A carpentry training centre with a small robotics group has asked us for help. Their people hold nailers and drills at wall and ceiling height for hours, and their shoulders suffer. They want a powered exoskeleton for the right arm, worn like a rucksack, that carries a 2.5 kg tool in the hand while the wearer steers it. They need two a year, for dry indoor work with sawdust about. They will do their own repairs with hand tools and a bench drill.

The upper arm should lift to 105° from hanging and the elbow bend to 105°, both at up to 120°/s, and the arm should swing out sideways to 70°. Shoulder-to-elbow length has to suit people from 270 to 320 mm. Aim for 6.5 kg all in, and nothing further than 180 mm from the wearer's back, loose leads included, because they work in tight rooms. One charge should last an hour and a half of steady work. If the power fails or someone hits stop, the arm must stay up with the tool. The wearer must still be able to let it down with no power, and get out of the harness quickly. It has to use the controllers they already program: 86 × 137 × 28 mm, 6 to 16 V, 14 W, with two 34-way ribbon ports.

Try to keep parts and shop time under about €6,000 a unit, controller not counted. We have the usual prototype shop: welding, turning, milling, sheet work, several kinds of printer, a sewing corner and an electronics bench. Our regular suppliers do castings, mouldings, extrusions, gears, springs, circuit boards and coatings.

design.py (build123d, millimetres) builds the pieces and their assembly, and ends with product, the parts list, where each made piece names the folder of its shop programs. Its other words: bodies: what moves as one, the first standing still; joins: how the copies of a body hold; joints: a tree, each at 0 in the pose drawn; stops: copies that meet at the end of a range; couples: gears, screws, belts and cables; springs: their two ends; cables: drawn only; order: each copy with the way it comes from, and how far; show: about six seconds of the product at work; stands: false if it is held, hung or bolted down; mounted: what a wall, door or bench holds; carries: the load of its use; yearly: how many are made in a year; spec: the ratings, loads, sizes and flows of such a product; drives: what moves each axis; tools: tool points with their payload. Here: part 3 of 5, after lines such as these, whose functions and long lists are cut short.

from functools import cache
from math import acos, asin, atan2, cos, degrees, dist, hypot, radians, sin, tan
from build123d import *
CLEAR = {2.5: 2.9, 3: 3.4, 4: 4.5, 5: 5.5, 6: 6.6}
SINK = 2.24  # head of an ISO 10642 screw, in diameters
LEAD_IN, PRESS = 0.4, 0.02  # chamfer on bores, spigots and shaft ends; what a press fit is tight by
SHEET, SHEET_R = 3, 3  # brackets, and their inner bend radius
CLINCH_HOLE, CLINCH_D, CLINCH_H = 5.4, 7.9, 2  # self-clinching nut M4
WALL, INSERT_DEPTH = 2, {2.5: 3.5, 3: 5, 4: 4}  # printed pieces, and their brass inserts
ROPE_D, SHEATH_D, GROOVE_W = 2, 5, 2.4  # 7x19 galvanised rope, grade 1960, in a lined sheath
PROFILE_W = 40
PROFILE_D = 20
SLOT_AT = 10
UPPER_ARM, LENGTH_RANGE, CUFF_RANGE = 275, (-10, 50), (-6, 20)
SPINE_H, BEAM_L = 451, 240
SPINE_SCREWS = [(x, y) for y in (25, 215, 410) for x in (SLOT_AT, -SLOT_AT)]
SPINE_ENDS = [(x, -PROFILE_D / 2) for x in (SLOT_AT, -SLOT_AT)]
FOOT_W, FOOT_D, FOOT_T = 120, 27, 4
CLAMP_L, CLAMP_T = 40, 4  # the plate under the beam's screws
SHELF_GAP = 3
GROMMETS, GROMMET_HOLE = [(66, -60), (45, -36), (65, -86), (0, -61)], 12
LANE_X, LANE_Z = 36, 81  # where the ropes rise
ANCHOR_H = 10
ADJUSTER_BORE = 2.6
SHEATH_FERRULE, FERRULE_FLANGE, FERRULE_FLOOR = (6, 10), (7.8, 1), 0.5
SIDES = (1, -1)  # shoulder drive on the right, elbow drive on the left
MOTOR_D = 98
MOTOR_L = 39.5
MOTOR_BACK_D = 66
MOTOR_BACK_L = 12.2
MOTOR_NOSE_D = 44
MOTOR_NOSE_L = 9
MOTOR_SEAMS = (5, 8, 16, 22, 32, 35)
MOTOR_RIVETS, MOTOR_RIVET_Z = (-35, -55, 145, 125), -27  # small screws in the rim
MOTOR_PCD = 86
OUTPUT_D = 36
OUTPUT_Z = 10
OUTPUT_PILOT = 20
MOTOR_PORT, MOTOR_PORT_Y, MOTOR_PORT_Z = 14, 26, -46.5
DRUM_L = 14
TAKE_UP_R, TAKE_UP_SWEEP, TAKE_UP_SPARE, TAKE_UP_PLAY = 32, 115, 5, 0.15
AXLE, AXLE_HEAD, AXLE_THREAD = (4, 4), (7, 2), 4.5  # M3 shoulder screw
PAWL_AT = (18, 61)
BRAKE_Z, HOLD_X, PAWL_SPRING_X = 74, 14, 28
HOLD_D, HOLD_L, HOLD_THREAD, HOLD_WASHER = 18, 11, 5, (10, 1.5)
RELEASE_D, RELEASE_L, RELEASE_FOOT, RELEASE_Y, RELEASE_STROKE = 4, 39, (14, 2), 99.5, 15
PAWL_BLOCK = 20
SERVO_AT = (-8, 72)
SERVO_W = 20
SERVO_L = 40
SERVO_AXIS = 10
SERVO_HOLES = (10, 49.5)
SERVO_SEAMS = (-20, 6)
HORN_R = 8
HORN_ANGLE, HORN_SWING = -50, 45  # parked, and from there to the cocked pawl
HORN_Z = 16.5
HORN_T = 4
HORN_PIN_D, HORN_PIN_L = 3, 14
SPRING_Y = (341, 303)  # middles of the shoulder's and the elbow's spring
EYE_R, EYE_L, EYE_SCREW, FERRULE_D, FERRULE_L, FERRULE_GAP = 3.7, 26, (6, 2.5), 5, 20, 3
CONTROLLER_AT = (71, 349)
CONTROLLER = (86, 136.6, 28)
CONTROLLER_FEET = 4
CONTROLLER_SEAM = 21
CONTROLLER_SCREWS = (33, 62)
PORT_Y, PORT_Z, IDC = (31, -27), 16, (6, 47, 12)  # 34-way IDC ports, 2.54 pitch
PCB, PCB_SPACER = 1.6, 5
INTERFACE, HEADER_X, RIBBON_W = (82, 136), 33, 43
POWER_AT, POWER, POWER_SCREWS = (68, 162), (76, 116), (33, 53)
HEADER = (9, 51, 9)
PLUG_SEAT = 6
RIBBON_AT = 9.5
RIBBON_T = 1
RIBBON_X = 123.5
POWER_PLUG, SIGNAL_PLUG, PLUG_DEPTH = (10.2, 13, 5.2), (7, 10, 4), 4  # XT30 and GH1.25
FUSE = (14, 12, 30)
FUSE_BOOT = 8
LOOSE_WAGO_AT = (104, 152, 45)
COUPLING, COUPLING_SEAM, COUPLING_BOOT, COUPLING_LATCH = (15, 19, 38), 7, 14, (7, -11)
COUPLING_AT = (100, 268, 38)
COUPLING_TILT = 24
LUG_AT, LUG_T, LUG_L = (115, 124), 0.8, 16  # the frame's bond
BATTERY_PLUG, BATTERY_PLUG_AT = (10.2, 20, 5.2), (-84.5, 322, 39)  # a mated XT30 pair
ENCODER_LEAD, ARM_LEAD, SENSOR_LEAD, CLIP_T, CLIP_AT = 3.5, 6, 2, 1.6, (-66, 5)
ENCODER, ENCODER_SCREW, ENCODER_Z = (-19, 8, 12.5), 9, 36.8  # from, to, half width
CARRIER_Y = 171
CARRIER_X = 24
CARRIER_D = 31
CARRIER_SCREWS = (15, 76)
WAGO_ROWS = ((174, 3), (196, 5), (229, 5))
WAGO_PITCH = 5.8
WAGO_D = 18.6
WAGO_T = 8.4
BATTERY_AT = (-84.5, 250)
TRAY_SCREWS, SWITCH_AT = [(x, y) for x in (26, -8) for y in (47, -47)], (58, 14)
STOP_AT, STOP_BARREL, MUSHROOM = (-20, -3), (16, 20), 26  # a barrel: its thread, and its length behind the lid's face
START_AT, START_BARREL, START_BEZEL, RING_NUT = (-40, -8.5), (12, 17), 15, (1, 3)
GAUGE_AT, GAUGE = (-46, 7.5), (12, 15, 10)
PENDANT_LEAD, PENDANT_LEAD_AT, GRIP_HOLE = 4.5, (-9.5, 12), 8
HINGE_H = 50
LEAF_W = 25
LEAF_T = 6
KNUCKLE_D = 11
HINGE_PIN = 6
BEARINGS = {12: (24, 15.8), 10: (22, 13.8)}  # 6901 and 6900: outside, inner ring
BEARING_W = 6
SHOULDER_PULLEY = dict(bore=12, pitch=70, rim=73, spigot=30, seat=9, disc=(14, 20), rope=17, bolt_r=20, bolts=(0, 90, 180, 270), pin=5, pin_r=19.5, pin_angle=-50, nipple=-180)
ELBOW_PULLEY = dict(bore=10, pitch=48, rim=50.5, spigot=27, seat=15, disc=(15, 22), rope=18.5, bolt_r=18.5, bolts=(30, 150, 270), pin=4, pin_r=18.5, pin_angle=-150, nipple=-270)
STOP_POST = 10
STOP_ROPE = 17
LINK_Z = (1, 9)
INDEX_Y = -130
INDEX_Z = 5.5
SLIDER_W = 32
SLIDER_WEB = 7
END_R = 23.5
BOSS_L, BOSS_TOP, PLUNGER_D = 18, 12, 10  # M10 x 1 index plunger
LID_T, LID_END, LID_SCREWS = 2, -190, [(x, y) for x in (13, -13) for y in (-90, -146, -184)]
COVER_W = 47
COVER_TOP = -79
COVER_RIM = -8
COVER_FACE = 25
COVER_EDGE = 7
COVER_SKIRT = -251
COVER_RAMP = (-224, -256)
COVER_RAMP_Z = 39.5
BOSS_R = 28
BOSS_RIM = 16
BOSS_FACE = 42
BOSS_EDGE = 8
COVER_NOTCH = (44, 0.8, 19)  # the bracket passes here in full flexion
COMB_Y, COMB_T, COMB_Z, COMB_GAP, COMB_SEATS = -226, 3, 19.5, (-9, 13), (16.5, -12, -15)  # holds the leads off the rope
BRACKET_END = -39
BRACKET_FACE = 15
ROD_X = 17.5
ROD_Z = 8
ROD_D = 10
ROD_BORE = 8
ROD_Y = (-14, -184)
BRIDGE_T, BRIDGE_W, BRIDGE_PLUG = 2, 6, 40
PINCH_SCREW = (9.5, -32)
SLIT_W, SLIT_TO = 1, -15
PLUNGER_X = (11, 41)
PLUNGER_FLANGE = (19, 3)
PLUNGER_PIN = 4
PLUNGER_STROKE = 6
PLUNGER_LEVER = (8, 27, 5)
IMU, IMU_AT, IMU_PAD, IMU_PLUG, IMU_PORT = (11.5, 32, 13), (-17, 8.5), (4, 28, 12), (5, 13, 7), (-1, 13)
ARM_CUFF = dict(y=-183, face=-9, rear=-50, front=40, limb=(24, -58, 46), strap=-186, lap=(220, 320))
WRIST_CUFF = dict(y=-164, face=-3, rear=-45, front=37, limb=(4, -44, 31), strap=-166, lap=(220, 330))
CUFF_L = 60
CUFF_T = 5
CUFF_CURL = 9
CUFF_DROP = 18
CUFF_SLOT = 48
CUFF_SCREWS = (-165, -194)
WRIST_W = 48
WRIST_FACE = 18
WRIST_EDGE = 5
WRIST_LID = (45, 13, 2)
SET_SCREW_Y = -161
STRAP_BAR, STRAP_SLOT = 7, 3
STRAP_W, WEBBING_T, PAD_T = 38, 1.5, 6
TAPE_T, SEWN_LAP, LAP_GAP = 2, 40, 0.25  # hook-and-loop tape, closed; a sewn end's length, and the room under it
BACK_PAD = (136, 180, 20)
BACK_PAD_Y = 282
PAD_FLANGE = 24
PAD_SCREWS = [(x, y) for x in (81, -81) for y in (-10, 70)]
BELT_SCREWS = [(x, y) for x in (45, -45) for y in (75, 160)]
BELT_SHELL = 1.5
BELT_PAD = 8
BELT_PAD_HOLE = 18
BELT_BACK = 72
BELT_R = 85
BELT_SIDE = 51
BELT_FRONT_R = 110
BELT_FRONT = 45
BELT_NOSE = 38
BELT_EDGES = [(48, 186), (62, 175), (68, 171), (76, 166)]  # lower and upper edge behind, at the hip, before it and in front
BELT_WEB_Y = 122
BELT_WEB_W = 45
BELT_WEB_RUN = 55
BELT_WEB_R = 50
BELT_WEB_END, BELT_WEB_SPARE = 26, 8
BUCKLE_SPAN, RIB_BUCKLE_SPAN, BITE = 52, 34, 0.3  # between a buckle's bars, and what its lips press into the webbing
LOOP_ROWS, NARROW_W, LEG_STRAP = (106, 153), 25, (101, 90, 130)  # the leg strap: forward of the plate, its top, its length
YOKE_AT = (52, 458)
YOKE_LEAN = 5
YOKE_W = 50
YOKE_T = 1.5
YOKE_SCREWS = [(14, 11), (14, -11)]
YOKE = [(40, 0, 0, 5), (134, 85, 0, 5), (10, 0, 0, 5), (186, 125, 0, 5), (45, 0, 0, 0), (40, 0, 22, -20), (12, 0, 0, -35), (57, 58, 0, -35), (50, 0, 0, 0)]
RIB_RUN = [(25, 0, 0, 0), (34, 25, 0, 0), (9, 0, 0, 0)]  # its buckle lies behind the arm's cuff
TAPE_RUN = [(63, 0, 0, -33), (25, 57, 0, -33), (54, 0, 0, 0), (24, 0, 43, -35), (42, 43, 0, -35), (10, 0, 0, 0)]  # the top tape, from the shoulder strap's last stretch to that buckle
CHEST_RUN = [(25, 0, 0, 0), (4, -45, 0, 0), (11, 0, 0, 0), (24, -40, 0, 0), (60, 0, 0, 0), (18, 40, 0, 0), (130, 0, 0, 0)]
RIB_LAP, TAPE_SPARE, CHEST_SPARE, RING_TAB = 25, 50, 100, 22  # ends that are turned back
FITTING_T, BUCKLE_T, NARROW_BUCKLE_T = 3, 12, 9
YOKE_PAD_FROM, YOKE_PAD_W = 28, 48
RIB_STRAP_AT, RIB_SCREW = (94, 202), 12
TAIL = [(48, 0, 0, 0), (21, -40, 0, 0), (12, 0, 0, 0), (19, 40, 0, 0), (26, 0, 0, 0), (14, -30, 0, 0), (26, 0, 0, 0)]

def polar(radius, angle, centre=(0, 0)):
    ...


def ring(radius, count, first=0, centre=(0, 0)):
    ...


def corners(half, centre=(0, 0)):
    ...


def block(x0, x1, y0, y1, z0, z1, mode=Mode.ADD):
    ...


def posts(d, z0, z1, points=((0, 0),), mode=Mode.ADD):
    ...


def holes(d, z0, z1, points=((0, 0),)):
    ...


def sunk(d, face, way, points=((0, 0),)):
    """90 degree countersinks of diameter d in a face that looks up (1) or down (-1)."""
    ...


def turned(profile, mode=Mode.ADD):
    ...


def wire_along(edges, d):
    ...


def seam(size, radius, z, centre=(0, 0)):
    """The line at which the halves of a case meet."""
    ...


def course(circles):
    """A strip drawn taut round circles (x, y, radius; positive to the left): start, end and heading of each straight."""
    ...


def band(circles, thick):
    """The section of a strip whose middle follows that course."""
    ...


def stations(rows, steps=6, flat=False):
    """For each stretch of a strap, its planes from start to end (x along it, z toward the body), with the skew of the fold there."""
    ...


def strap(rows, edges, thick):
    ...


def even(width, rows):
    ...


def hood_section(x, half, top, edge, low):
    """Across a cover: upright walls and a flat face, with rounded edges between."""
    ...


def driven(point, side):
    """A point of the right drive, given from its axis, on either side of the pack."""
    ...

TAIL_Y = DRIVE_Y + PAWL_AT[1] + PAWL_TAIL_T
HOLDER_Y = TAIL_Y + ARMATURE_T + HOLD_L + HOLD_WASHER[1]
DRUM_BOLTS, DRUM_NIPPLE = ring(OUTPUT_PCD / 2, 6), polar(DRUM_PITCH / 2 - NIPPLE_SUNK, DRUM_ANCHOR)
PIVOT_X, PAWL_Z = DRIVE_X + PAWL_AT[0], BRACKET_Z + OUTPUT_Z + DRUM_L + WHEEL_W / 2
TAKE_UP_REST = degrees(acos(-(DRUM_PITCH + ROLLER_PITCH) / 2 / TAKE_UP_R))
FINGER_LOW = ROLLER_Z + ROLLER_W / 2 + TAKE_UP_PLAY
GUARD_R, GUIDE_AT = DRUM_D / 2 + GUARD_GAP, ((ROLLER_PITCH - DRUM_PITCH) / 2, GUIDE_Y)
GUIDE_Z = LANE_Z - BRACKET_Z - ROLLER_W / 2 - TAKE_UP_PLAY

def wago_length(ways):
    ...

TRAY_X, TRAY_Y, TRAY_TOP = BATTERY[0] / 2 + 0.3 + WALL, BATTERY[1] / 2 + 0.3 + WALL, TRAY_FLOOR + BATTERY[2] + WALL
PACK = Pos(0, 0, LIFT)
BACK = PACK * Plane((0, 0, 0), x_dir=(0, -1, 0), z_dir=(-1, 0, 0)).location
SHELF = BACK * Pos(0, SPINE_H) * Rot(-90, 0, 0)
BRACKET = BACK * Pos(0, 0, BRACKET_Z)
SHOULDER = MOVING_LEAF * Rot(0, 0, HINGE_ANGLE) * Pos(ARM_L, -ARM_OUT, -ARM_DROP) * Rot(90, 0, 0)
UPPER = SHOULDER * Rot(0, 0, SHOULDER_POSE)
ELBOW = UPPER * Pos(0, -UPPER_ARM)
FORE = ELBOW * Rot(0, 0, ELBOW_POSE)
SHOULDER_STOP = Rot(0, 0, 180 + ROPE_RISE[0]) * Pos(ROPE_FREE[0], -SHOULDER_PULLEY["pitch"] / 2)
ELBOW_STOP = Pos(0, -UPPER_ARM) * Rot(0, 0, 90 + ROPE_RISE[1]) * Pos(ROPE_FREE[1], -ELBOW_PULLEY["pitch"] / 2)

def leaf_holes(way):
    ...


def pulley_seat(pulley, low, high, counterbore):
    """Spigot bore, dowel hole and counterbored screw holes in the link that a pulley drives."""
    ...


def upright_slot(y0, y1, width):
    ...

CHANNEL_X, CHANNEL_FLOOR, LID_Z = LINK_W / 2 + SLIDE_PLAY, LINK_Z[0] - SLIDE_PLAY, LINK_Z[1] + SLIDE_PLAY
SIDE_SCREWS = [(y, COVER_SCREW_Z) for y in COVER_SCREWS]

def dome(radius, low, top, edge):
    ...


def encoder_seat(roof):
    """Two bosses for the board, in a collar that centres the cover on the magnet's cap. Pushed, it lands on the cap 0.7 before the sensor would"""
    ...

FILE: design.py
def sleeve(inset, past):
    """The upper-arm cover's body, which rises in an S to the elbow's boss."""
    face, top, low, (start, end) = COVER_FACE - inset, COVER_RAMP_Z - inset, COVER_RIM - past, (y - inset / 2 for y in COVER_RAMP)
    middle = ((start + end) / 2, (face + top) / 2)
    with BuildPart() as body:
        with BuildSketch(Plane.YZ):
            with BuildLine():
                Polyline((end, top), (-UPPER_ARM + 6, top), (-UPPER_ARM + 6, low), (COVER_TOP - inset, low), (COVER_TOP - inset, face), (start, face))
                TangentArc((start, face), middle, tangent=(-1, 0))
                TangentArc((end, top), middle, tangent=(1, 0))
            make_face()
        extrude(amount=COVER_W / 2 - inset, both=True)
        fillet(body.edges().filter_by(lambda e: abs(e.center().X) > 1 and e.center().Z > face - 0.01 and e.center().Y > -UPPER_ARM + 7), COVER_EDGE - inset)
        if not inset:
            fillet(body.faces().sort_by(Axis.Y)[-1].edges().filter_by(lambda e: e.center().Z > low + 1), 2.5)
        with Locations((0, -UPPER_ARM)):
            add(dome(BOSS_R - inset, low, BOSS_FACE - inset, BOSS_EDGE - inset))
    return body.part


COMB = list(zip(COMB_SEATS, (ENCODER_LEAD, SENSOR_LEAD, SENSOR_LEAD)))


def sleeve_room():
    """The cover's inside, less a comb under each edge of the roof, into which the leads are pressed."""
    y = (COMB_Y, COMB_Y - COMB_T)
    with BuildPart() as room:
        add(sleeve(WALL, 1))
        for x in COMB_GAP:
            block(x, COVER_W * x / abs(x), *y, COMB_Z - WALL, COVER_FACE + WALL, Mode.SUBTRACT)
        for x, d in COMB:
            block(x - 0.4 * d, x + 0.4 * d, *y, COMB_Z - WALL, COMB_Z)
            with Locations(Plane.XZ.offset(-COMB_Y)):
                posts(d + 0.1, 0, COMB_T, [(x, COMB_Z)])
    return room.part


def make_upper_arm_cover():
    x = COVER_W / 2
    with BuildPart() as cover:
        add(sleeve(0, 0))
        add(sleeve_room(), mode=Mode.SUBTRACT)
        block(-2 * x, 2 * x, COVER_SKIRT, -2 * UPPER_ARM, COVER_RIM, BOSS_RIM, Mode.SUBTRACT)
        block(0, 2 * x, COVER_NOTCH[0] - UPPER_ARM, COVER_SKIRT, COVER_NOTCH[1], BOSS_RIM, Mode.SUBTRACT)
        block(0, 2 * x, 31 - UPPER_ARM, 17 - UPPER_ARM, BOSS_RIM, COVER_NOTCH[2], Mode.SUBTRACT)
        block(-17, 12, COVER_TOP, COVER_TOP - WALL - 1, COVER_RIM, COVER_FACE - 4, Mode.SUBTRACT)  # the bar, the sheath and the lead come in here
        block(0, x, INDEX_Y + PLUNGER_D / 2 + 0.5, INDEX_Y - PLUNGER_D / 2 - 0.5, COVER_RIM, INDEX_Z, Mode.SUBTRACT)
        with Locations(Plane.YZ):
            holes(PLUNGER_D + 1, 0, x, [(INDEX_Y, INDEX_Z)])
            holes(CLEAR[4], -x, x, SIDE_SCREWS)
        with Locations(Pos(0, -UPPER_ARM) * Rot(0, 0, -90)):
            encoder_seat(BOSS_FACE - WALL)
    return cover.part


# ================================================================ forearm and cuffs
RODS = [(ROD_X, ROD_Z), (-ROD_X, ROD_Z)]
BRACKET_COUNTERBORE = 8


def elbow_bracket_outline():
    with BuildSketch() as outline:
        Circle(END_R)
        Rectangle(2 * END_R, -BRACKET_END, align=(Align.CENTER, Align.MAX))
    return outline.sketch


def make_elbow_bracket():
    """A screw draws its slit end shut on the rods."""
    with BuildPart() as bracket:
        extrude(Pos(0, 0, LINK_Z[0]) * elbow_bracket_outline(), BRACKET_FACE - LINK_Z[0])
        pulley_seat(ELBOW_PULLEY, LINK_Z[0], BRACKET_FACE, BRACKET_COUNTERBORE)
        with Locations(Plane.XZ):
            holes(ROD_D, -ROD_Y[0], -BRACKET_END, RODS)
            holes(ROD_D - 0.2, -ROD_Y[0] - 0.6, -ROD_Y[0], RODS)
            sunk(ROD_D + 0.6, -BRACKET_END, 1, RODS)
        block(-END_R, END_R, BRACKET_END, SLIT_TO, ROD_Z - SLIT_W / 2, ROD_Z + SLIT_W / 2, Mode.SUBTRACT)
        holes(CLEAR[4], BRACKET_FACE, ROD_Z, [PINCH_SCREW])
        holes(4, ROD_Z, LINK_Z[0], [PINCH_SCREW])
    return bracket.part


def cuff_bars(cuff):
    """The middles of the two round bars that the strap is looped on."""
    return (cuff["front"] - 1 - STRAP_BAR / 2, cuff["face"] - CUFF_T / 2), (cuff["rear"] + CUFF_T / 2, cuff["face"] - CUFF_DROP)


def saddle(cuff):
    """A plate that curls inward behind the limb, with a slot and a bar for the strap at each edge."""
    (front, rear), y, r = cuff_bars(cuff), cuff["y"], CUFF_CURL - CUFF_T / 2
    across = Plane.XZ.offset(-y)
    with BuildPart() as plate:
        extrude(across * band([(cuff["front"], front[1], 0), (rear[0] + r, front[1] - r, r), (*rear, 0)], CUFF_T), CUFF_L / 2, both=True)
        block(front[0] - STRAP_BAR / 2 - STRAP_SLOT, cuff["front"], y - CUFF_SLOT / 2, y + CUFF_SLOT / 2, cuff["face"], cuff["face"] - CUFF_T, Mode.SUBTRACT)
        block(cuff["rear"], cuff["rear"] + CUFF_T, y - CUFF_SLOT / 2, y + CUFF_SLOT / 2, rear[1], rear[1] + STRAP_BAR / 2 + STRAP_SLOT, Mode.SUBTRACT)
        with Locations(across):
            posts(STRAP_BAR, -CUFF_L / 2, CUFF_L / 2, [front, rear])
    return plate.part


def make_arm_cuff():
    cuff, screws = ARM_CUFF, [(0, y) for y in CUFF_SCREWS]
    with BuildPart() as part:
        add(saddle(cuff))
        block(-SLIDER_W / 2, SLIDER_W / 2, cuff["y"] - CUFF_L / 2, cuff["y"] + CUFF_L / 2, cuff["face"], -SLIDER_WEB)
        extrude(Pos(cuff["rear"] + CUFF_CURL + 2, cuff["y"], cuff["face"] - 1.2) * upright_slot(CUFF_SLOT / 2, -CUFF_SLOT / 2, 3), 2, mode=Mode.SUBTRACT)
        holes(CLEAR[4], cuff["face"] - CUFF_T, -SLIDER_WEB, screws)
        sunk(4 * SINK, cuff["face"] - CUFF_T, -1, screws)
    return part.part


WRIST_END = WRIST_CUFF["y"] - CUFF_L / 2
SET_SCREWS = [(x, SET_SCREW_Y) for x, _ in RODS]


def make_wrist_cuff():
    cuff = WRIST_CUFF
    with BuildPart() as part:
        extrude(Pos(0, WRIST_END) * Rot(0, 0, 90) * hood_section(0, WRIST_W / 2, WRIST_FACE, WRIST_EDGE, cuff["face"]), CUFF_L, dir=(0, 1, 0))
        fillet(part.faces().filter_by(Axis.Y).edges().filter_by(lambda e: e.center().Z > cuff["face"] + 1), 1)
        add(saddle(cuff))
        block(-9, 9, WRIST_END + 13, WRIST_END + CUFF_L - 4, cuff["face"] - CUFF_T, WRIST_FACE - 3, Mode.SUBTRACT)
        with Locations(Plane.XZ.offset(-WRIST_END)):
            holes(ROD_D + 0.3, -CUFF_L, 0, RODS)
            sunk(ROD_D + 1.3, -CUFF_L, -1, RODS)
        block(-ROD_X, ROD_X, WRIST_END, ROD_Y[1] + CUFF_RANGE[1], ROD_Z - BRIDGE_W / 2 - 0.3, ROD_Z + BRIDGE_W / 2 + 0.3, Mode.SUBTRACT)  # the rod bridge's way
        with BuildSketch(Plane.XZ.offset(-WRIST_END)):
            with Locations((0, ROD_Z)):
                SlotOverall(WRIST_LID[0] + 0.4, WRIST_LID[1] + 0.4)
        extrude(amount=-WRIST_LID[2], mode=Mode.SUBTRACT)
        holes(5, ROD_Z, WRIST_FACE, SET_SCREWS)
    return part.part


def make_cuff_lid():
    with BuildPart() as lid:
        with BuildSketch():
            SlotOverall(*WRIST_LID[:2])
        extrude(amount=WRIST_LID[2])
    return lid.part


def make_rod_bridge():
    """Its plugs fill the tubes under the set screws, and its web stops the cuff at both ends"""
    ends = [(x, 0) for x, _ in RODS]
    with BuildPart() as bridge:
        posts(ROD_BORE - 0.2, 0, BRIDGE_T + BRIDGE_PLUG, ends)
        chamfer(bridge.edges().group_by(Axis.Z)[-1], 0.6)
        posts(ROD_D - 0.4, 0, BRIDGE_T, ends)
        block(-ROD_X, ROD_X, -BRIDGE_W / 2, BRIDGE_W / 2, 0, BRIDGE_T)
    return bridge.part


def cuff_strap_course(cuff):
    """From its sewn end round the front bar and the limb, through the rear slot, and back on to its own outside."""
    (front, rear), r, (*limb, radius) = cuff_bars(cuff), (STRAP_BAR + WEBBING_T) / 2, cuff["limb"]
    inner, outer, knee = radius - WEBBING_T - LAP_GAP, radius + WEBBING_T + TAPE_T, 15
    meets = course([(*front, -r), (*limb, -radius)])[0][2] + 90
    end = lambda ring, angle, way: (*polar(2, angle + way, polar(ring, angle, limb)), 0)
    return [end(inner, meets - degrees(SEWN_LAP / inner), -90), (*limb, inner), (*polar(hypot(inner - knee, 2), meets, limb), knee), (*front, -r),
            (*limb, -radius), (*rear, r), (*limb, outer), end(outer, cuff["lap"][1], 90)]


def cuff_tape(cuff):
    """Hook tape on the strap's end, closed on loop tape; the loop tape's spare length is left off"""
    (x, y, radius), (start, end) = cuff["limb"], cuff["lap"]
    with BuildPart() as tape:
        with BuildSketch(Plane.XZ.rotated((0, 0, start))):
            with Locations((radius + (WEBBING_T + TAPE_T) / 2, 0)):
                Rectangle(TAPE_T, STRAP_W)
        revolve(axis=Axis.Z, revolution_arc=end - start)
    return Pos(x, y) * tape.part


def cuff_strap(cuff):
    with BuildPart() as loop:
        extrude(band(cuff_strap_course(cuff), WEBBING_T), STRAP_W / 2, both=True)
    return loop.part


def make_arm_strap():
    return cuff_strap(ARM_CUFF)


def make_wrist_strap():
    return cuff_strap(WRIST_CUFF)


CUFF_PAD = (52, 56)


def pad_outline():
    with BuildSketch() as outline:
        RectangleRounded(*CUFF_PAD, 8)
    return outline.sketch


def make_cuff_pad():
    with BuildPart() as pad:
        extrude(pad_outline(), PAD_T)
    return pad.part


# ================================================================ harness
def back_pad_outline():
    with BuildSketch() as outline:
        RectangleRounded(*BACK_PAD[:2], 6)
        with Locations(*[(x, y - BACK_PAD_Y) for x, y in SPINE_SCREWS if abs(y - BACK_PAD_Y) < BACK_PAD[1] / 2]):
            Circle(7.5, mode=Mode.SUBTRACT)
    return outline.sketch


def make_back_pad():
    with BuildPart() as pad:
        extrude(back_pad_outline(), BACK_PAD[2])
    return pad.part


PAD_CLOTH = 1


def pad_cover_course():
    x, top, low, r = BACK_PAD[0] / 2 + PAD_CLOTH / 2, BACK_PAD[2] + PAD_CLOTH / 2, PAD_CLOTH / 2, 2
    half = [(x + PAD_FLANGE, low, 0), (x + r, low + r, -r), (x - r, top - r, r)]
    return half + [(-x, y, r) for x, y, r in half[::-1]]


def make_pad_cover():
    with BuildPart() as cover:
        extrude(Plane.XZ * band(pad_cover_course(), PAD_CLOTH), BACK_PAD[1] / 2, both=True)
        holes(CLEAR[4], 0, PAD_CLOTH, PAD_SCREWS)
    return cover.part


def belt_rows(inset):
    """Half the belt, from the middle of the back, for a layer that lies so far inside the shell's middle."""
    back, front = BELT_R - inset, BELT_FRONT_R - inset
    rows = [(BELT_BACK, 0, 0, 0), (back * radians(90), back, 0, 0), (BELT_SIDE, 0, 0, 0), (front * radians(BELT_FRONT), front, 0, 0), (BELT_NOSE - 14, 0, 0, 0), (8, 0, 0, 0), (6, 0, 0, 0)]
    low, high = BELT_EDGES[-1]
    return rows, [BELT_EDGES[0], *BELT_EDGES, (low + 4, high - 4), (low + 9, high - 9), (low + 20, high - 20)]


def belt_layer(inset, thick, hole):
    with BuildPart() as belt:
        strap(*belt_rows(inset), thick)
        mirror(about=Plane.YZ)
        holes(hole, -thick, thick, BELT_SCREWS)
    return belt.part


def make_belt_shell():
    return belt_layer(0, BELT_SHELL, CLEAR[4])


def make_belt_pad():
    return belt_layer((BELT_SHELL + BELT_PAD) / 2, BELT_PAD, BELT_PAD_HOLE)


FOLD_R, FOLD_SLANT, LAP = (FITTING_T + WEBBING_T) / 2, radians(20), WEBBING_T + LAP_GAP


def turned_back(length, skew=0):
    """Rows that take a strap outward round a buckle's bar, and leave so much of it to pull on."""
    return [(FOLD_R * radians(180), -FOLD_R, 0, 0), (length, 0, 0, skew)]


def doubled(length):
    """The same, with the end laid down on the strap."""
    drop = (2 * FOLD_R * cos(FOLD_SLANT) - LAP) / sin(FOLD_SLANT)
    return [(FOLD_R * (radians(180) + FOLD_SLANT), -FOLD_R, 0, 0), (drop, 0, 0, 0), (FOLD_R * FOLD_SLANT, FOLD_R, 0, 0), (length - drop * cos(FOLD_SLANT) - 2 * FOLD_R * sin(FOLD_SLANT), 0, 0, 0)]


def layer(rows, inset):
    """The rows of a strip that lies so far inside a strap's middle."""
    return [(length * (1 - inset / radius), radius - inset, *rest) if radius else (length, 0, *rest) for length, radius, *rest in rows]


WEB_OUT = (BELT_SHELL + WEBBING_T) / 2
LOOP_FROM, WEB_FROM = 25, 20  # degrees into the belt's bends
LOOP_ROW = [(6, 0, 0, 0), ((BELT_R + WEB_OUT) * radians(90 - LOOP_FROM), BELT_R + WEB_OUT, 0, 0), (BELT_SIDE - 2, 0, 0, 0)]
BELT_WEB = [(6, 0, 0, 0), ((BELT_FRONT_R + WEB_OUT) * radians(BELT_FRONT - WEB_FROM), BELT_FRONT_R + WEB_OUT, 0, 0), (BELT_WEB_RUN, 0, 0, 0), (BELT_WEB_R * radians(90 - BELT_FRONT), BELT_WEB_R, 0, 0), (BELT_WEB_END, 0, 0, 0),
            *doubled(BELT_WEB_END), ((BELT_WEB_R + LAP) * radians(90 - BELT_FRONT), -BELT_WEB_R - LAP, 0, 0), (BELT_WEB_RUN + BELT_WEB_SPARE, 0, 0, 0)]


def webbing(rows, width, thick=WEBBING_T, screws=(), left=False):
    with BuildPart() as web:
        strap(rows, even(width, rows), thick)
        if screws:
            holes(CLEAR[4], -thick, thick, screws)
        if left:
            mirror(about=Plane.XZ, mode=Mode.REPLACE)
    return web.part


def make_loop_row():
    return webbing(LOOP_ROW, NARROW_W)


def make_belt_webbing():
    return webbing(BELT_WEB, BELT_WEB_W)


def make_belt_tail():
    return webbing(TAIL, STRAP_W)


def make_leg_strap():
    with BuildPart() as web:
        Box(LEG_STRAP[2], NARROW_W, WEBBING_T, align=(Align.MIN, Align.CENTER, Align.CENTER))
    return web.part


def make_right_shoulder_strap():
    return webbing(YOKE, YOKE_W, YOKE_T, YOKE_SCREWS)


def make_left_shoulder_strap():
    return webbing(YOKE, YOKE_W, YOKE_T, YOKE_SCREWS, left=True)


YOKE_INSET = (YOKE_T + PAD_T) / 2
YOKE_PAD = [(YOKE[0][0] - YOKE_PAD_FROM, *YOKE[0][1:]), *layer(YOKE[1:5], YOKE_INSET)]
TAPE_BEND, TAPE_R, _, TAPE_SKEW = layer(TAPE_RUN, -2 * FOLD_R)[-2]
TOP_TAPE = [*layer(YOKE[2:-1], -(YOKE_T + WEBBING_T) / 2), *TAPE_RUN, *turned_back(TAPE_RUN[-1][0], -TAPE_SKEW), (TAPE_BEND, -TAPE_R, 0, -TAPE_SKEW), (TAPE_SPARE, 0, 0, 0)]
RIB_STRAP = [*RIB_RUN, *doubled(RIB_RUN[-1][0]), (RIB_LAP, -RIB_RUN[1][1] - LAP, 0, 0)]
CHEST_STRAP, TAB = CHEST_RUN + turned_back(CHEST_SPARE), [(RING_TAB, 0, 0, 0), *doubled(RING_TAB)]


def make_right_shoulder_pad():
    return webbing(YOKE_PAD, YOKE_PAD_W, PAD_T)


def make_left_shoulder_pad():
    return webbing(YOKE_PAD, YOKE_PAD_W, PAD_T, left=True)


def make_right_rib_strap():
    return webbing(RIB_STRAP, NARROW_W, screws=[(RIB_SCREW, 0)])


def make_left_rib_strap():
    return webbing(RIB_STRAP, NARROW_W, screws=[(RIB_SCREW, 0)], left=True)


def make_right_top_tape():
    return webbing(TOP_TAPE, NARROW_W)


def make_left_top_tape():
    return webbing(TOP_TAPE, NARROW_W, left=True)


def make_chest_strap():
    return webbing(CHEST_STRAP, NARROW_W)


def make_ring_tab():
    return webbing(TAB, NARROW_W)


def keeper_band_course():
    """Across the shoulder strap and over its tape."""
    low, r = WEBBING_T / 2, 2.5
    half = [(YOKE_W / 2, low, 0), (NARROW_W / 2 + 5, low + r, -r), (NARROW_W / 2, low + WEBBING_T - r, r)]
    return half + [(-x, y, r) for x, y, r in half[::-1]]


def make_keeper_band():
    with BuildPart() as keeper:
        extrude(band(keeper_band_course(), WEBBING_T), NARROW_W / 2, both=True)
    return keeper.part


# ================================================================ bought parts
HEADS = {"ISO4762": {3: (5.5, 3), 4: (7, 4), 5: (8.5, 5)}, "ISO7380": {3: (5.7, 1.65), 4: (7.6, 2.2), 5: (9.5, 2.75)}, "ISO7045": {2.5: (5, 2.1), 3: (5.6, 2.4), 4: (8, 3.1)}}
KEY = {3: 2, 4: 2.5, 5: 3, 6: 4}
NUTS, WASHERS = {6: (10, 3), 8: (13, 4), 10: (16, 5)}, {"ISO7089 M5": (5.3, 10, 1), "ISO7093 M4": (4.3, 12, 1)}


def hexagon(flats, z0, z1, mode=Mode.ADD):
    with BuildSketch() as outline:
        RegularPolygon(flats / 2, 6, major_radius=False)
    extrude(Pos(0, 0, z0) * outline.sketch, z1 - z0, mode=mode)


@cache
def screw(name):
    kind, size = name.split(" M")
    d, length = map(float, size.split("x"))
    across, high = HEADS.get(kind, {}).get(d, (d, 0))
    r, tip = across / 2, [(0, -length), (0.38 * d, -length), (d / 2, 0.12 * d - length)]
    heads = {"ISO10642": [(d / 2, -0.62 * d), (SINK * d / 2, 0)], "ISO4026": [(r, 0)], "ISO4762": [(d / 2, 0), (r, 0), (r, 0.9 * high), (r - 0.1 * high, high)],
             "ISO7380": [(d / 2, 0), (r, 0), (r, 0.15 * high), (0.9 * r, 0.4 * high), (0.4 * r, high)], "ISO7045": [(d / 2, 0), (r, 0), (r, 0.45 * high), (0.6 * r, high)]}
    with BuildPart() as part:
        turned([*tip, *heads[kind], (0, high)])
        if kind == "ISO7045":
            for x, y in ((0.45 * d, 0.1 * d), (0.1 * d, 0.45 * d)):
                block(-x, x, -y, y, 0.4 * high, high, Mode.SUBTRACT)
        else:
            hexagon({"ISO4762": 0.8 * d, "ISO4026": d / 2}.get(kind, KEY[d]), high - 0.4 * d, high, Mode.SUBTRACT)
    return part.part


@cache
def tube(outer, bore, z0, z1):
    with BuildPart() as part:
        posts(outer, z0, z1)
        holes(bore, z0, z1)
    return part.part


def washer(name):
    bore, outer, thick = WASHERS[name]
    return tube(outer, bore, 0, thick)


def insert(d, length):
    return tube(d + 1, d, -length, 0)


def inner_ring(pulley):
    return tube(BEARINGS[pulley["bore"]][1], pulley["bore"], 0, BEARING_W)


def outer_ring(pulley):
    outer, inner = BEARINGS[pulley["bore"]]
    with BuildPart() as race:
        add(pin(outer, BEARING_W))
        holes(inner + 0.6, 0, BEARING_W)
    return race.part


@cache
def thin_nut(d):
    flats, high = NUTS[d]
    with BuildPart() as nut:
        hexagon(flats, 0, high)
        turned([(d / 2, 0), (flats / 2, 0), (0.58 * flats, high / 5), (0.58 * flats, 0.8 * high), (flats / 2, high), (d / 2, high)], Mode.INTERSECT)
    return nut.part


@cache
def pin(d, length, bevel=0.3):
    with BuildPart() as part:
        posts(d, 0, length)
        chamfer(part.edges().filter_by(GeomType.CIRCLE), bevel)
    return part.part


@cache
def clinch_nut():
    with BuildPart() as nut:
        turned([(2, -0.9), (CLINCH_HOLE / 2, -0.9), (CLINCH_HOLE / 2, 0), (CLINCH_D / 2, 0), (CLINCH_D / 2, CLINCH_H), (2, CLINCH_H)])
    return nut.part


def lead_clip(d):
    """A P-clip for a lead of that diameter, which lies along x; its screw's hole is on the origin."""
    with BuildPart() as clip:
        block(-4, 4, -4, clip_reach(d), 0, CLIP_T)
        with Locations(Plane.YZ):
            posts(d + CLIP_T, -4, 4, [(clip_reach(d), (d + CLIP_T) / 2 + 0.1)])
            holes(d, -4, 4, [(clip_reach(d), (d + CLIP_T) / 2 + 0.1)])
        holes(CLEAR[3], 0, CLIP_T)
    return clip.part


def clip_reach(d):
    return d / 2 + 5


def ring_lug():
    with BuildPart() as lug:
        posts(6, 0, LUG_T)
        block(-2, 2, 0, 8, 0, LUG_T)
        with Locations(Plane.XZ):
            posts(4.5, -6, -LUG_L, [(0, 2.3)])
        holes(3.2, 0, LUG_T)
    return lug.part


@cache
def slot_nut():
    half = [(2.9, -0.6), (2.9, -1.8), (5.2, -1.8), (5.2, -3.5), (3, -5.6)]
    with BuildPart() as nut:
        with BuildSketch(Plane.YZ):
            Polygon(*[(-x, y) for x, y in half], *half[::-1], align=None)
        extrude(amount=5, both=True)
        holes(5, 0, -6)
    return nut.part


MOTOR_HOLES, MOTOR_THREAD, OUTPUT_THREAD = ring(MOTOR_PCD / 2, 6, 30), 7, 10
PLUGS = ((POWER_PLUG, -MOTOR_PORT), (SIGNAL_PLUG, MOTOR_PORT))


@cache
def actuator_case():
    r, back, nose = MOTOR_D / 2, -MOTOR_L - MOTOR_BACK_L, MOTOR_NOSE_D / 2
    seams = [p for z in MOTOR_SEAMS[::-1] for p in ((r, -z - 0.5), (r - 0.5, -z), (r, 0.5 - z))]
    with BuildPart() as case:
        turned([(0, back), (MOTOR_BACK_D / 2 - 1, back), (MOTOR_BACK_D / 2, back + 1), (MOTOR_BACK_D / 2, -MOTOR_L), (r - 0.5, -MOTOR_L), (r, 0.5 - MOTOR_L), *seams, (r, -0.5), (r - 0.5, 0),
                (nose, 0), (nose, MOTOR_NOSE_L - 0.5), (nose - 0.5, MOTOR_NOSE_L), (0, MOTOR_NOSE_L)])
        holes(OUTPUT_D + 0.1, -2.05, MOTOR_NOSE_L)
        holes(4, 0, -MOTOR_THREAD, MOTOR_HOLES)
        with Locations(*[Rot(0, 0, angle) * Pos(r, 0, MOTOR_RIVET_Z) * Rot(0, 90, 0) for angle in MOTOR_RIVETS]):
            holes(3.4, -1.5, 0)
            posts(2.8, -1.5, -0.3)
            holes(1.3, -1.3, 0)
        for (wide, long, thick), x in PLUGS:
            block(x - wide / 2, x + wide / 2, MOTOR_PORT_Y - PLUG_DEPTH, MOTOR_BACK_D, MOTOR_PORT_Z - thick / 2, MOTOR_PORT_Z + thick / 2, Mode.SUBTRACT)
    return case.part


@cache
def actuator_output():
    with BuildPart() as output:
        posts(OUTPUT_D, -2, OUTPUT_Z)
        posts(OUTPUT_PILOT - 0.04, OUTPUT_Z, OUTPUT_Z + 1.5)
        holes(4, OUTPUT_Z, OUTPUT_Z - OUTPUT_THREAD, DRUM_BOLTS)
    return output.part


def plug(size):
    with BuildPart() as part:
        Box(size[0] + PRESS, size[1], size[2] + PRESS, align=(Align.CENTER, Align.MIN, Align.CENTER))
    return part.part


SERVO_EAR, SERVO_Z, SERVO_SPLINE = 2.5, (-25.5, 12), 6


@cache
def servo_case():
    """About its output; z = 0 under its ears."""
    middle = SERVO_L / 2 - SERVO_AXIS
    with BuildPart() as case:
        block(-SERVO_W / 2, SERVO_W / 2, -SERVO_AXIS, SERVO_L - SERVO_AXIS, *SERVO_Z)
        fillet(case.edges().filter_by(Axis.Z), 1)
        block(-9, 9, middle - 27.5, middle + 27.5, 0, SERVO_EAR)
        for z in SERVO_SEAMS:
            seam((SERVO_W, SERVO_L), 1, z, (0, middle))
        posts(13, SERVO_Z[1], HORN_Z - 0.05)
        holes(SERVO_SPLINE + 0.1, SERVO_Z[1] - 0.05, HORN_Z)
        holes(CLEAR[3], 0, SERVO_EAR, corners((SERVO_HOLES[0] / 2, SERVO_HOLES[1] / 2), (0, middle)))
    return case.part


@cache
def servo_horn():
    with BuildPart() as horn:
        with BuildSketch(Plane.XY.offset(HORN_Z)):
            with Locations((HORN_R / 2, 0)):
                SlotCenterToCenter(HORN_R, 9)
        extrude(amount=HORN_T)
        posts(SERVO_SPLINE, SERVO_Z[1], HORN_Z)
        holes(3, HORN_Z, HORN_Z + HORN_T, [(HORN_R, 0)])
    return horn.part


@cache
def horn_pin():
    with BuildPart() as part:
        add(pin(HORN_PIN_D, HORN_PIN_L))
        block(-0.25, 0.25, -2, 2, HORN_PIN_L - 1, HORN_PIN_L, Mode.SUBTRACT)
    return part.part


@cache
def holding_magnet():
    """A pot magnet, with its pole face down; z = 0 on its back."""
    with BuildPart() as pot:
        posts(HOLD_D, -HOLD_L, 0)
        turned([(HOLD_D / 4, -HOLD_L), (HOLD_D / 4, 0.3 - HOLD_L), (HOLD_D / 2 - 1.2, 0.3 - HOLD_L), (HOLD_D / 2 - 1.2, -HOLD_L)], Mode.SUBTRACT)
        holes(3, 0, -HOLD_THREAD)
    return pot.part


@cache
def roller_axle():
    """z = 0 at its shoulder."""
    with BuildPart() as axle:
        posts(3, -AXLE_THREAD, 0)
        posts(AXLE[0], 0, AXLE[1])
        posts(AXLE_HEAD[0], AXLE[1], AXLE[1] + AXLE_HEAD[1])
        hexagon(KEY[3], AXLE[1], AXLE[1] + AXLE_HEAD[1], Mode.SUBTRACT)
    return axle.part


@cache
def sheath_ferrule():
    with BuildPart() as ferrule:
        posts(SHEATH_FERRULE[0], 0, SHEATH_FERRULE[1])
        posts(FERRULE_FLANGE[0], SHEATH_FERRULE[1] - FERRULE_FLANGE[1], SHEATH_FERRULE[1])
        holes(SHEATH_D, FERRULE_FLOOR, SHEATH_FERRULE[1])
        holes(ADJUSTER_BORE, 0, FERRULE_FLOOR)
    return ferrule.part


def hinge_leaf(way):
    """The fixed leaf (-1) has the lowest knuckle and the pin."""
    step = HINGE_H / 4
    with BuildPart() as leaf:
        block(way * (KNUCKLE_D / 2 + 0.7), way * LEAF_W, 0, LEAF_T, -HINGE_H / 2, HINGE_H / 2)
        fillet(leaf.edges().filter_by(Axis.Y).sort_by(Axis.X)[::-way][:2], 3)
        for low in ((-2 * step, 0) if way < 0 else (-step, step)):
            z = (low + (0.05 if low > -2 * step else 0), low + step)
            posts(KNUCKLE_D, *z)
            block(0, way * KNUCKLE_D, 0, KNUCKLE_D / 2, *z)
        if way < 0:
            posts(HINGE_PIN, -HINGE_H / 2, HINGE_H / 2)
        else:
            holes(HINGE_PIN + 0.06, -HINGE_H / 2, HINGE_H / 2)
        with Locations(Plane.XZ):
            holes(CLEAR[6], 0, -LEAF_T, leaf_holes(way))
            sunk(6 * SINK, 0, 1, leaf_holes(way))
    return leaf.part


PLUNGER_COLLAR = (20, 22)


def plunger_body():
    """Along z from the bar's middle, with its lock flange on the cover."""
    with BuildPart() as body:
        posts(PLUNGER_D, *PLUNGER_X)
        posts(PLUNGER_FLANGE[0], COVER_W / 2, COVER_W / 2 + PLUNGER_FLANGE[1])
        holes(PLUNGER_PIN + 0.05, *PLUNGER_X)
        holes(7, PLUNGER_COLLAR[0] - 1, PLUNGER_COLLAR[1] + PLUNGER_STROKE)
    return body.part


def plunger_pin():
    wide, high, thick = PLUNGER_LEVER
    with BuildPart() as part:
        add(Pos(0, 0, CHANNEL_X + 0.4 - PLUNGER_STROKE) * pin(PLUNGER_PIN, PLUNGER_X[1]))
        posts(6.6, *PLUNGER_COLLAR)
        posts(PLUNGER_D, PLUNGER_X[1], PLUNGER_X[1] + wide)
        block(0, high, -thick / 2, thick / 2, PLUNGER_X[1], PLUNGER_X[1] + wide)
    return part.part


def rounded_box(size, radius, z=Align.CENTER):
    with BuildPart() as box:
        Box(*size, align=(Align.CENTER, Align.CENTER, z))
        fillet(box.edges(), radius)
    return box.part


def imu():
    with BuildPart() as case:
        add(rounded_box(IMU, 1))
        block(IMU_PORT[0] - IMU_PLUG[0] / 2, IMU_PORT[0] + IMU_PLUG[0] / 2, IMU_PORT[1], IMU[1] / 2, -IMU_PLUG[2] / 2, IMU_PLUG[2] / 2, Mode.SUBTRACT)
    return case.part

CONTROLLER_HOLES, CONTROLLER_THREAD = corners(CONTROLLER_SCREWS), 7


def controller():
    wide, high, deep = CONTROLLER
    with BuildPart() as case:
        with BuildSketch(Plane.XY.offset(CONTROLLER_FEET)):
            RectangleRounded(wide, high, 6)
        extrude(amount=deep - CONTROLLER_FEET)
        fillet(case.faces().filter_by(Axis.Z).edges(), 2)
        seam(CONTROLLER, 5.5, CONTROLLER_SEAM)
        posts(8, 0, CONTROLLER_FEET, CONTROLLER_HOLES)
        for face, way in ((0, 1), (deep, -1)):
            holes(3, face, face + way * CONTROLLER_THREAD, CONTROLLER_HOLES)
        for y in PORT_Y:
            block(wide / 2 - PLUG_SEAT, wide / 2, y - IDC[1] / 2, y + IDC[1] / 2, PORT_Z - IDC[0] / 2, PORT_Z + IDC[0] / 2, Mode.SUBTRACT)
    return case.part


@cache
def idc_plug():
    with BuildPart() as part:
        Box(IDC[0] + PRESS, IDC[1] + PRESS, IDC[2], align=(Align.CENTER, Align.CENTER, Align.MIN))
        block(-IDC[0], IDC[0], -RIBBON_W / 2, RIBBON_W / 2, RIBBON_AT - RIBBON_T / 2, RIBBON_AT + RIBBON_T / 2, Mode.SUBTRACT)
    return part.part


def board_header():
    with BuildPart() as header:
        Box(*HEADER, align=(Align.CENTER, Align.CENTER, Align.MIN))
        block(-IDC[0] / 2, IDC[0] / 2, -IDC[1] / 2, IDC[1] / 2, HEADER[2] - PLUG_SEAT, HEADER[2], Mode.SUBTRACT)
    return header.part


INTERFACE_Z, PORT_X = CONTROLLER[2] + PCB_SPACER, CONTROLLER_AT[0] + CONTROLLER[0] / 2 - PLUG_SEAT
HEADER_PLUG_Z = INTERFACE_Z + PCB + HEADER[2] - PLUG_SEAT


def ribbon_course(short):
    """From the controller's plug to the board's, ending so far short of their middles."""
    x, top, r = PORT_X + RIBBON_AT, HEADER_PLUG_Z + RIBBON_AT, (RIBBON_X - PORT_X - RIBBON_AT) / 2
    return [(x, PORT_Z - short, 0), (x + r, 1.5 + r, r), (RIBBON_X - r, top - r, r), (CONTROLLER_AT[0] + HEADER_X + short, top, 0)]


def ribbon():
    with BuildPart() as flat:
        extrude(band(ribbon_course(-IDC[0] / 2), RIBBON_T), RIBBON_W / 2, both=True)
    return flat.part


def wago_ways(ways):
    return [(WAGO_T / 2, 0.5 + WAGO_PITCH * (k + 0.5)) for k in range(ways)]


def lever_comb(ways, mode):
    for _, y in wago_ways(ways):
        block(WAGO_T - 1.2, WAGO_T + 0.8, y - 1.9, y + 1.9, 6, WAGO_D - 2, mode)
    block(WAGO_T - 1.2, WAGO_T - 0.6, 2, wago_length(ways) - 2, 6, 8, mode)


@cache
def connector(ways):
    with BuildPart() as body:
        block(0, WAGO_T, 0, wago_length(ways), 0, WAGO_D)
        lever_comb(ways, Mode.SUBTRACT)
    return body.part


@cache
def levers(ways):
    with BuildPart() as comb:
        lever_comb(ways, Mode.ADD)
    return comb.part


@cache
def fuse_holder():
    with BuildPart() as holder:
        add(rounded_box(FUSE, 3))
        add(Pos(FUSE[0] / 2, 0, 3) * rounded_box((6, FUSE[1] - 3, FUSE[2] - 10), 2))
        posts(7, -FUSE[2] / 2 - FUSE_BOOT, FUSE[2] / 2 + FUSE_BOOT)
    return holder.part


def lead_coupling():
    with BuildPart() as coupling:
        add(rounded_box(COUPLING, 3))
        seam(COUPLING, 2.5, COUPLING_SEAM)
        with Locations((0, 0, COUPLING[2] / 2)):
            Cone(5.5, 3, COUPLING_BOOT, align=(Align.CENTER, Align.CENTER, Align.MIN))
        with Locations(Plane.YZ):
            holes(COUPLING_LATCH[0], COUPLING[0] / 2 - 1, COUPLING[0] / 2, [(0, COUPLING_LATCH[1])])
    return coupling.part


def rocker_switch():
    with BuildPart() as switch:
        block(-9.5, 9.5, -6.35, 6.35, -11, 0)
        block(-10.5, 10.5, -7.5, 7.5, 0, 2)
        block(-3.9, 3.9, -2.4, 2.4, -17.1, -11)
        with BuildSketch(Plane.XZ):
            Polygon((-8.3, 2), (8.3, 2), (8.3, 5), (-8.3, 3), align=None)
        extrude(amount=5, both=True)
    return switch.part


@cache
def grommet():
    r = GROMMET_HOLE / 2
    with BuildPart() as part:
        turned([(4, -2), (r, -2), (r + 0.7, 0), (r, 0), (r, SHEET), (r + 1.5, SHEET), (r + 1.5, SHEET + 2), (4, SHEET + 2)])
    return part.part


@cache
def rope_eye():
    """The rope's end, closed into an eye round the spring's wire by a screwed clip and two swaged ferrules."""
    (start, a, heading), (b, end, _) = course([(1.1, EYE_L, 0), (0, 0, -EYE_R), (-1.1, EYE_L, 0)])
    edges = [Edge.make_line(start, a), Edge.make_tangent_arc(a, polar(1, heading), b), Edge.make_line(b, end)]
    path = Plane.YZ * Wire(edges)
    with BuildPart() as eye:
        sweep(Face(Wire.make_circle(ROPE_D / 2, Plane(path @ 0, z_dir=path % 0))), path)
        posts(2 * ROPE_D - 0.4, EYE_L, EYE_L + FERRULE_L)
        for start, end in ((-1, (FERRULE_L - FERRULE_GAP) / 2), ((FERRULE_L + FERRULE_GAP) / 2, FERRULE_L)):
            posts(FERRULE_D, EYE_L + start, EYE_L + end)
        with Locations(Plane.YZ * Pos(0, EYE_L - 4) * Rot(0, 90, 0)):
            posts(4.5, -4.5, 4.5)
            posts(EYE_SCREW[0], 4.5, 4.5 + EYE_SCREW[1])
            holes(EYE_SCREW[1], 5.5, 4.5 + EYE_SCREW[1])
    return eye.part


def webbing_bar(x, way, width, thick):
    """Opens a buckle's end to the round bar about which its webbing turns back, under a lip that locks it; z is outward."""
    half = width / 2 + 0.5
    block(x - way * 2 * FOLD_R, x + way * thick, -half, half, -thick, thick, Mode.SUBTRACT)
    block(x + way * 0.5, x + way * 4, -half, half, FOLD_R + WEBBING_T / 2 - BITE, thick / 2)
    with Locations(Plane.XZ):
        posts(FITTING_T, -half, half, [(x, 0)])


@cache
def side_release(span, width, thick):
    """Plug and socket, closed; each half has a ladder lock."""
    inner = span / 2 - 2 * FOLD_R - 2
    with BuildPart() as buckle:
        add(rounded_box((span + 1.5 * thick, width + 0.8 * thick, thick), thick / 3))
        for side in SIDES:
            webbing_bar(side * span / 2, side, width, thick)
            holes(1.3 * thick, -thick, thick, [(-inner / 4, side * (width / 2 + 0.6 * thick))])
        block(-inner, inner, 3 - width / 2, width / 2 - 3, 2 - thick / 2, thick / 2 - 2, Mode.SUBTRACT)
        block(inner - 1, inner, -width, width, thick / 2 - 1, thick, Mode.SUBTRACT)
    return buckle.part


@cache
def strap_slide(width):
    """Its webbing lies flat under the bars"""
    with BuildPart() as slide:
        with BuildSketch():
            RectangleRounded(22, width + 8, 4)
            with Locations((5, 0), (-5, 0)):
                Rectangle(5, width + 1, mode=Mode.SUBTRACT)
        extrude(amount=WEBBING_T + FITTING_T)
        block(-11, 11, -width / 2 - 0.5, width / 2 + 0.5, 0, WEBBING_T, Mode.SUBTRACT)
    return slide.part


@cache
def d_ring():
    """About the middle of its straight bar."""
    r = NARROW_W / 2 + FITTING_T
    with BuildSketch() as outline:
        with Locations((r / 2, 0)):
            Circle(r)
            Rectangle(r / 2, 2 * r, align=(Align.MAX, Align.CENTER))
        split(bisect_by=Plane.YZ)
        fillet(outline.vertices().group_by(Axis.X)[0], 2.5)
    with BuildPart() as part:
        wire_along(outline.edges(), FITTING_T)
    return part.part


def strap_buckle():
    """The chest strap's socket, about its bar."""
    thick, half = NARROW_BUCKLE_T, NARROW_W / 2
    with BuildPart() as buckle:
        add(Pos(16, 0) * rounded_box((44, NARROW_W + 7, thick), 3))
        webbing_bar(0, -1, NARROW_W, thick)
        block(8, 38, 3 - half, half - 3, 2 - thick / 2, thick / 2 - 2, Mode.SUBTRACT)
        holes(15, -thick, thick, [(21, side * (half + 4)) for side in SIDES])
    return buckle.part


def chest_plug():
    """About its bar: a guide between two barbed prongs."""
    thick, half = NARROW_BUCKLE_T, NARROW_W / 2
    with BuildPart() as male:
        add(Pos(2, 0) * rounded_box((16, NARROW_W + 7, thick), 3))
        webbing_bar(0, -1, NARROW_W, thick)
        with BuildSketch():
            Polygon((8, 0), (34, 0), (34, 1.5), (9, 1.5), (9, half - 5.5), (36, half - 5.5), (36, half - 4), (23, half + 0.5), (23, half - 3.3), (8, half - 3.3), align=None)
            mirror(about=Plane.XZ)
        extrude(amount=thick / 2 - 2.2, both=True)
    return male.part


def stop_button():
    """z = 0 on the lid's face."""
    (d, deep), r = STOP_BARREL, MUSHROOM / 2
    with BuildPart() as button:
        turned([(0, -deep), (d / 2, -deep), (d / 2, 0), (d / 2 + 2, 0), (d / 2 + 2, 3), (d / 2 - 1, 3), (d / 2 - 1, 7), (r, 7), (r, 11), (r - 5, 14), (0, 15)])
    return button.part


def start_button():
    """Sunk in its bezel, so that nothing brushes it."""
    (d, deep), r = START_BARREL, START_BEZEL / 2
    with BuildPart() as button:
        turned([(0, -deep), (d / 2, -deep), (d / 2, 0), (r, 0), (r, 1.5), (r - 2, 2.5), (r - 2.5, 1.5), (0, 1.5)])
    return button.part


def ring_nut(barrel):
    return tube(barrel[0] + 2 * RING_NUT[0], barrel[0], 0, RING_NUT[1])


def gauge():
    with BuildPart() as module:
        Box(*GAUGE, align=(Align.CENTER, Align.CENTER, Align.MAX))
        Box(GAUGE[0] + 1.6, GAUGE[1] + 1.6, 1, align=(Align.CENTER, Align.CENTER, Align.MIN))
    return module.part


def cord_grip():
    r = GRIP_HOLE / 2
    with BuildPart() as grip:
        turned([(PENDANT_LEAD / 2, -WALL - 2), (r, -WALL - 2), (r + 0.7, -WALL), (r, -WALL), (r, 0), (r + 1.5, 0), (r + 1.5, 1.5), (PENDANT_LEAD / 2 + 1, 10), (PENDANT_LEAD / 2, 10)])
    return grip.part


@cache
def tapping_screw():
    """2.9 x 9.5, with a pan head."""
    with BuildPart() as part:
        turned([(0, -9.5), (0.3, -9.5), (1.45, -7.2), (1.45, 0), (2.75, 0), (2.75, 1.4), (1.8, 2.4), (0, 2.4)])
    return part.part


# ================================================================ where the copies stand
FLIP, ALONG_Y = Rot(180, 0, 0), Rot(0, 0, 90)


def seats(frame, points, z, way=1):
    """Places on a face of a frame that looks up (1) or down (-1)."""
    return [frame * Pos(x, y, z) * Rot(90 - 90 * way, 0, 0) for x, y in points]


def shifted(places, move):
    return [place * move for place in places]


def facing(frame, origin, x_dir, z_dir):
    return frame * Plane(origin, x_dir=x_dir, z_dir=z_dir).location


FRONT = BACK * Pos(0, 0, -SHEET) * Rot(0, 180, 0)
FOOT = BACK * Pos(0, -FOOT_T) * Rot(-90, 0, 0)
GUSSETS = [facing(BACK, (x, SPINE_H, 0), (0, 0, 1), (-1, 0, 0)) for x in (PROFILE_W / 2 + SHEET, -PROFILE_W / 2)]
ACTUATORS = [BRACKET * Pos(*driven((0, 0), side)) for side in SIDES]
DRUMS = shifted(ACTUATORS, Pos(0, 0, OUTPUT_Z))
SERVOS = [BRACKET * Pos(*driven(SERVO_AT, side), SHEET) for side in SIDES]
HORNS = [servo * Rot(0, 0, 90 - side * (90 - HORN_ANGLE)) for servo, side in zip(SERVOS, SIDES)]
PIVOTS = [BRACKET * Pos(*driven(PAWL_AT, side), SHEET + PAWL_BLOCK) for side in SIDES]
SPRINGS = [BACK * Pos(side * LANE_X, y, LANE_Z) * Rot(-90, 0, 0) * Rot(0, 0, 180) for side, y in zip(SIDES, SPRING_Y)]
CONTROLLER_FRAME, POWER_FRAME = BACK * Pos(*CONTROLLER_AT), BACK * Pos(*POWER_AT, PCB_SPACER)
INTERFACE_FRAME = CONTROLLER_FRAME * Pos(0, 0, INTERFACE_Z)
CARRIER, TRAY = BACK * Pos(0, CARRIER_Y, PROFILE_D), BACK * Pos(*BATTERY_AT)
CARRIER_POINTS = [(SLOT_AT, y) for y in CARRIER_SCREWS]
WAGOS = [BACK * Pos(CARRIER_X, low, PROFILE_D + CARRIER_D - WAGO_D) for low, _ in WAGO_ROWS]
LOOSE_WAGO = facing(BACK, LOOSE_WAGO_AT, (1, 0, 0), (0, -1, 0))
SWITCH = TRAY * Pos(-TRAY_X, *SWITCH_AT) * Rot(0, -90, 0) * ALONG_Y
COUPLING_FRAME = BACK * Pos(*COUPLING_AT) * Rot(-COUPLING_TILT, 0, 0)
STOPS = [SHOULDER * SHOULDER_STOP, UPPER * ELBOW_STOP]
STOP_BACKS = shifted(STOPS, Pos(STOP_POST, 0, STOP_ROPE) * Rot(0, 90, 0) * ALONG_Y)
LANES = [(side * LANE_X, -LANE_Z) for side in SIDES]
ADJUSTERS = seats(SHELF, LANES, SHEET + ANCHOR_H + 2) + shifted(STOP_BACKS, Pos(0, 0, NUTS[6][1] + 2))
ENCODERS = [SHOULDER * Pos(0, 0, ENCODER_Z) * FLIP, ELBOW * Pos(0, 0, ENCODER_Z) * Rot(0, 0, -90) * FLIP]
CLIPS = [SHOULDER * Pos(*CLIP_AT), UPPER * Pos(*LID_SCREWS[1], LID_Z + LID_T) * ALONG_Y]
LUG, BATTERY_JOINT = BACK * Pos(*LUG_AT), BACK * Pos(*BATTERY_PLUG_AT)
PLUNGER = UPPER * Pos(0, INDEX_Y, INDEX_Z) * Plane.YZ.location
IMU_FRAME = FORE * Pos(-END_R - IMU_PAD[0] - IMU[0] / 2, *IMU_AT)
UPRIGHT = Rot(90, 0, 0)
ARM_LOOP, WRIST_LOOP = (link * Pos(0, cuff["strap"]) * UPRIGHT for link, cuff in ((UPPER, ARM_CUFF), (FORE, WRIST_CUFF)))
TAKE_UPS = [drum * Pos(0, 0, DRUM_L) * Rot(0, 0, 90 + side * (TAKE_UP_REST - 90)) for drum, side in zip(DRUMS, SIDES)]
AXLES = shifted(TAKE_UPS, Pos(TAKE_UP_R, 0, FINGER_LOW) * FLIP) + seats(BRACKET, [driven(GUIDE_AT, side) for side in SIDES], GUIDE_Z)
TAILS, HOLDER = (BACK * Pos(0, y, z) * Rot(-90, 0, 0) for y, z in ((TAIL_Y, PAWL_Z), (HOLDER_Y, BRAKE_Z)))
HOLD_POINTS, RELEASE = [(side * HOLD_X, 0) for side in SIDES], HOLDER * Pos(0, 0, RELEASE_Y - HOLDER_Y)
JOINTS = ((SHOULDER_PULLEY, UPPER), (ELBOW_PULLEY, FORE))

# the belt's right and left half, and places along them
BELT = FRONT * Pos(0, 0, BELT_SHELL / 2)
BELT_STATIONS = [planes[-1][0] for planes in stations(belt_rows(0)[0])]


def on_belt(y, station, radius, angle):
    round_bend = BELT_STATIONS[station] * Pos(0, 0, radius) * Rot(0, -angle, 0) * Pos(-6, 0, -radius - WEB_OUT)
    return [BELT * Pos(0, y) * Rot(0, 0, 90 + 90 * side) * round_bend for side in SIDES]


BELT_WEBS = on_belt(BELT_WEB_Y, 2, BELT_FRONT_R, WEB_FROM)
WEB_RUN, WEB_END = (stations(BELT_WEB)[row][-1][0] for row in (1, 4))
BUCKLE = BELT * Pos(0, BELT_WEB_Y, (BELT.inverse() * BELT_WEBS[0] * WEB_END).position.Z + FOLD_R)
YOKES = [facing(PACK, (SHELF_GAP + SHEET + YOKE_T / 2, -side * YOKE_AT[0], YOKE_AT[1]), (0, -side * sin(radians(YOKE_LEAN)), cos(radians(YOKE_LEAN))), (1, 0, 0)) for side in SIDES]
RIBS = [facing(PACK, (SHEET + WEBBING_T / 2, -side * RIB_STRAP_AT[0], RIB_STRAP_AT[1]), (0, -side, 0), (1, 0, 0)) for side in SIDES]


def on_strap(frames, rows, row, along, thick, turn=0, step=0):
    """On the outer face of the right and the left strap, so far along a stretch, or at a step of a bent one."""
    at = Plane(stations(rows)[row][step][0] * Pos(along, 0, -thick / 2) * Rot(0, 0, turn) * FLIP)
    return [facing(frame, *[(v.X, side * v.Y, v.Z) for v in (at.origin, at.x_dir, at.z_dir)]) for frame, side in zip(frames, SIDES)]


def in_fold(rows):
    """The middle of the bar round which a strap turns back after these rows, with z outward."""
    return stations(rows)[-1][-1][0] * Pos(0, 0, -FOLD_R) * FLIP


SEWN_ON = Pos(0, 0, WEBBING_T / 2) * FLIP
TAPES = shifted(on_strap(YOKES, YOKE, 2, 0, YOKE_T), SEWN_ON)
CHEST_ENDS = shifted(on_strap(TAPES, TOP_TAPE, 6, 40, WEBBING_T, -35), SEWN_ON)
TABS = shifted(on_strap(TAPES, TOP_TAPE, 3, 0, WEBBING_T, step=2), SEWN_ON) + [CHEST_ENDS[0] * Rot(0, 5, 0)]
TAB_BARS = shifted(TABS, in_fold(TAB[:1]))
WIDE_WASHERS = (seats(FRONT, BELT_SCREWS, BELT_SHELL) + seats(FRONT * Pos(0, BACK_PAD_Y), PAD_SCREWS, PAD_CLOTH)
                + [rib * Pos(RIB_SCREW, 0, WEBBING_T / 2) for rib in RIBS] + [seat for yoke in YOKES for seat in seats(yoke, YOKE_SCREWS, YOKE_T / 2)])
BEAM_SEATS = seats(SHELF, SPINE_ENDS, SHEET + PROFILE_W + CLAMP_T)
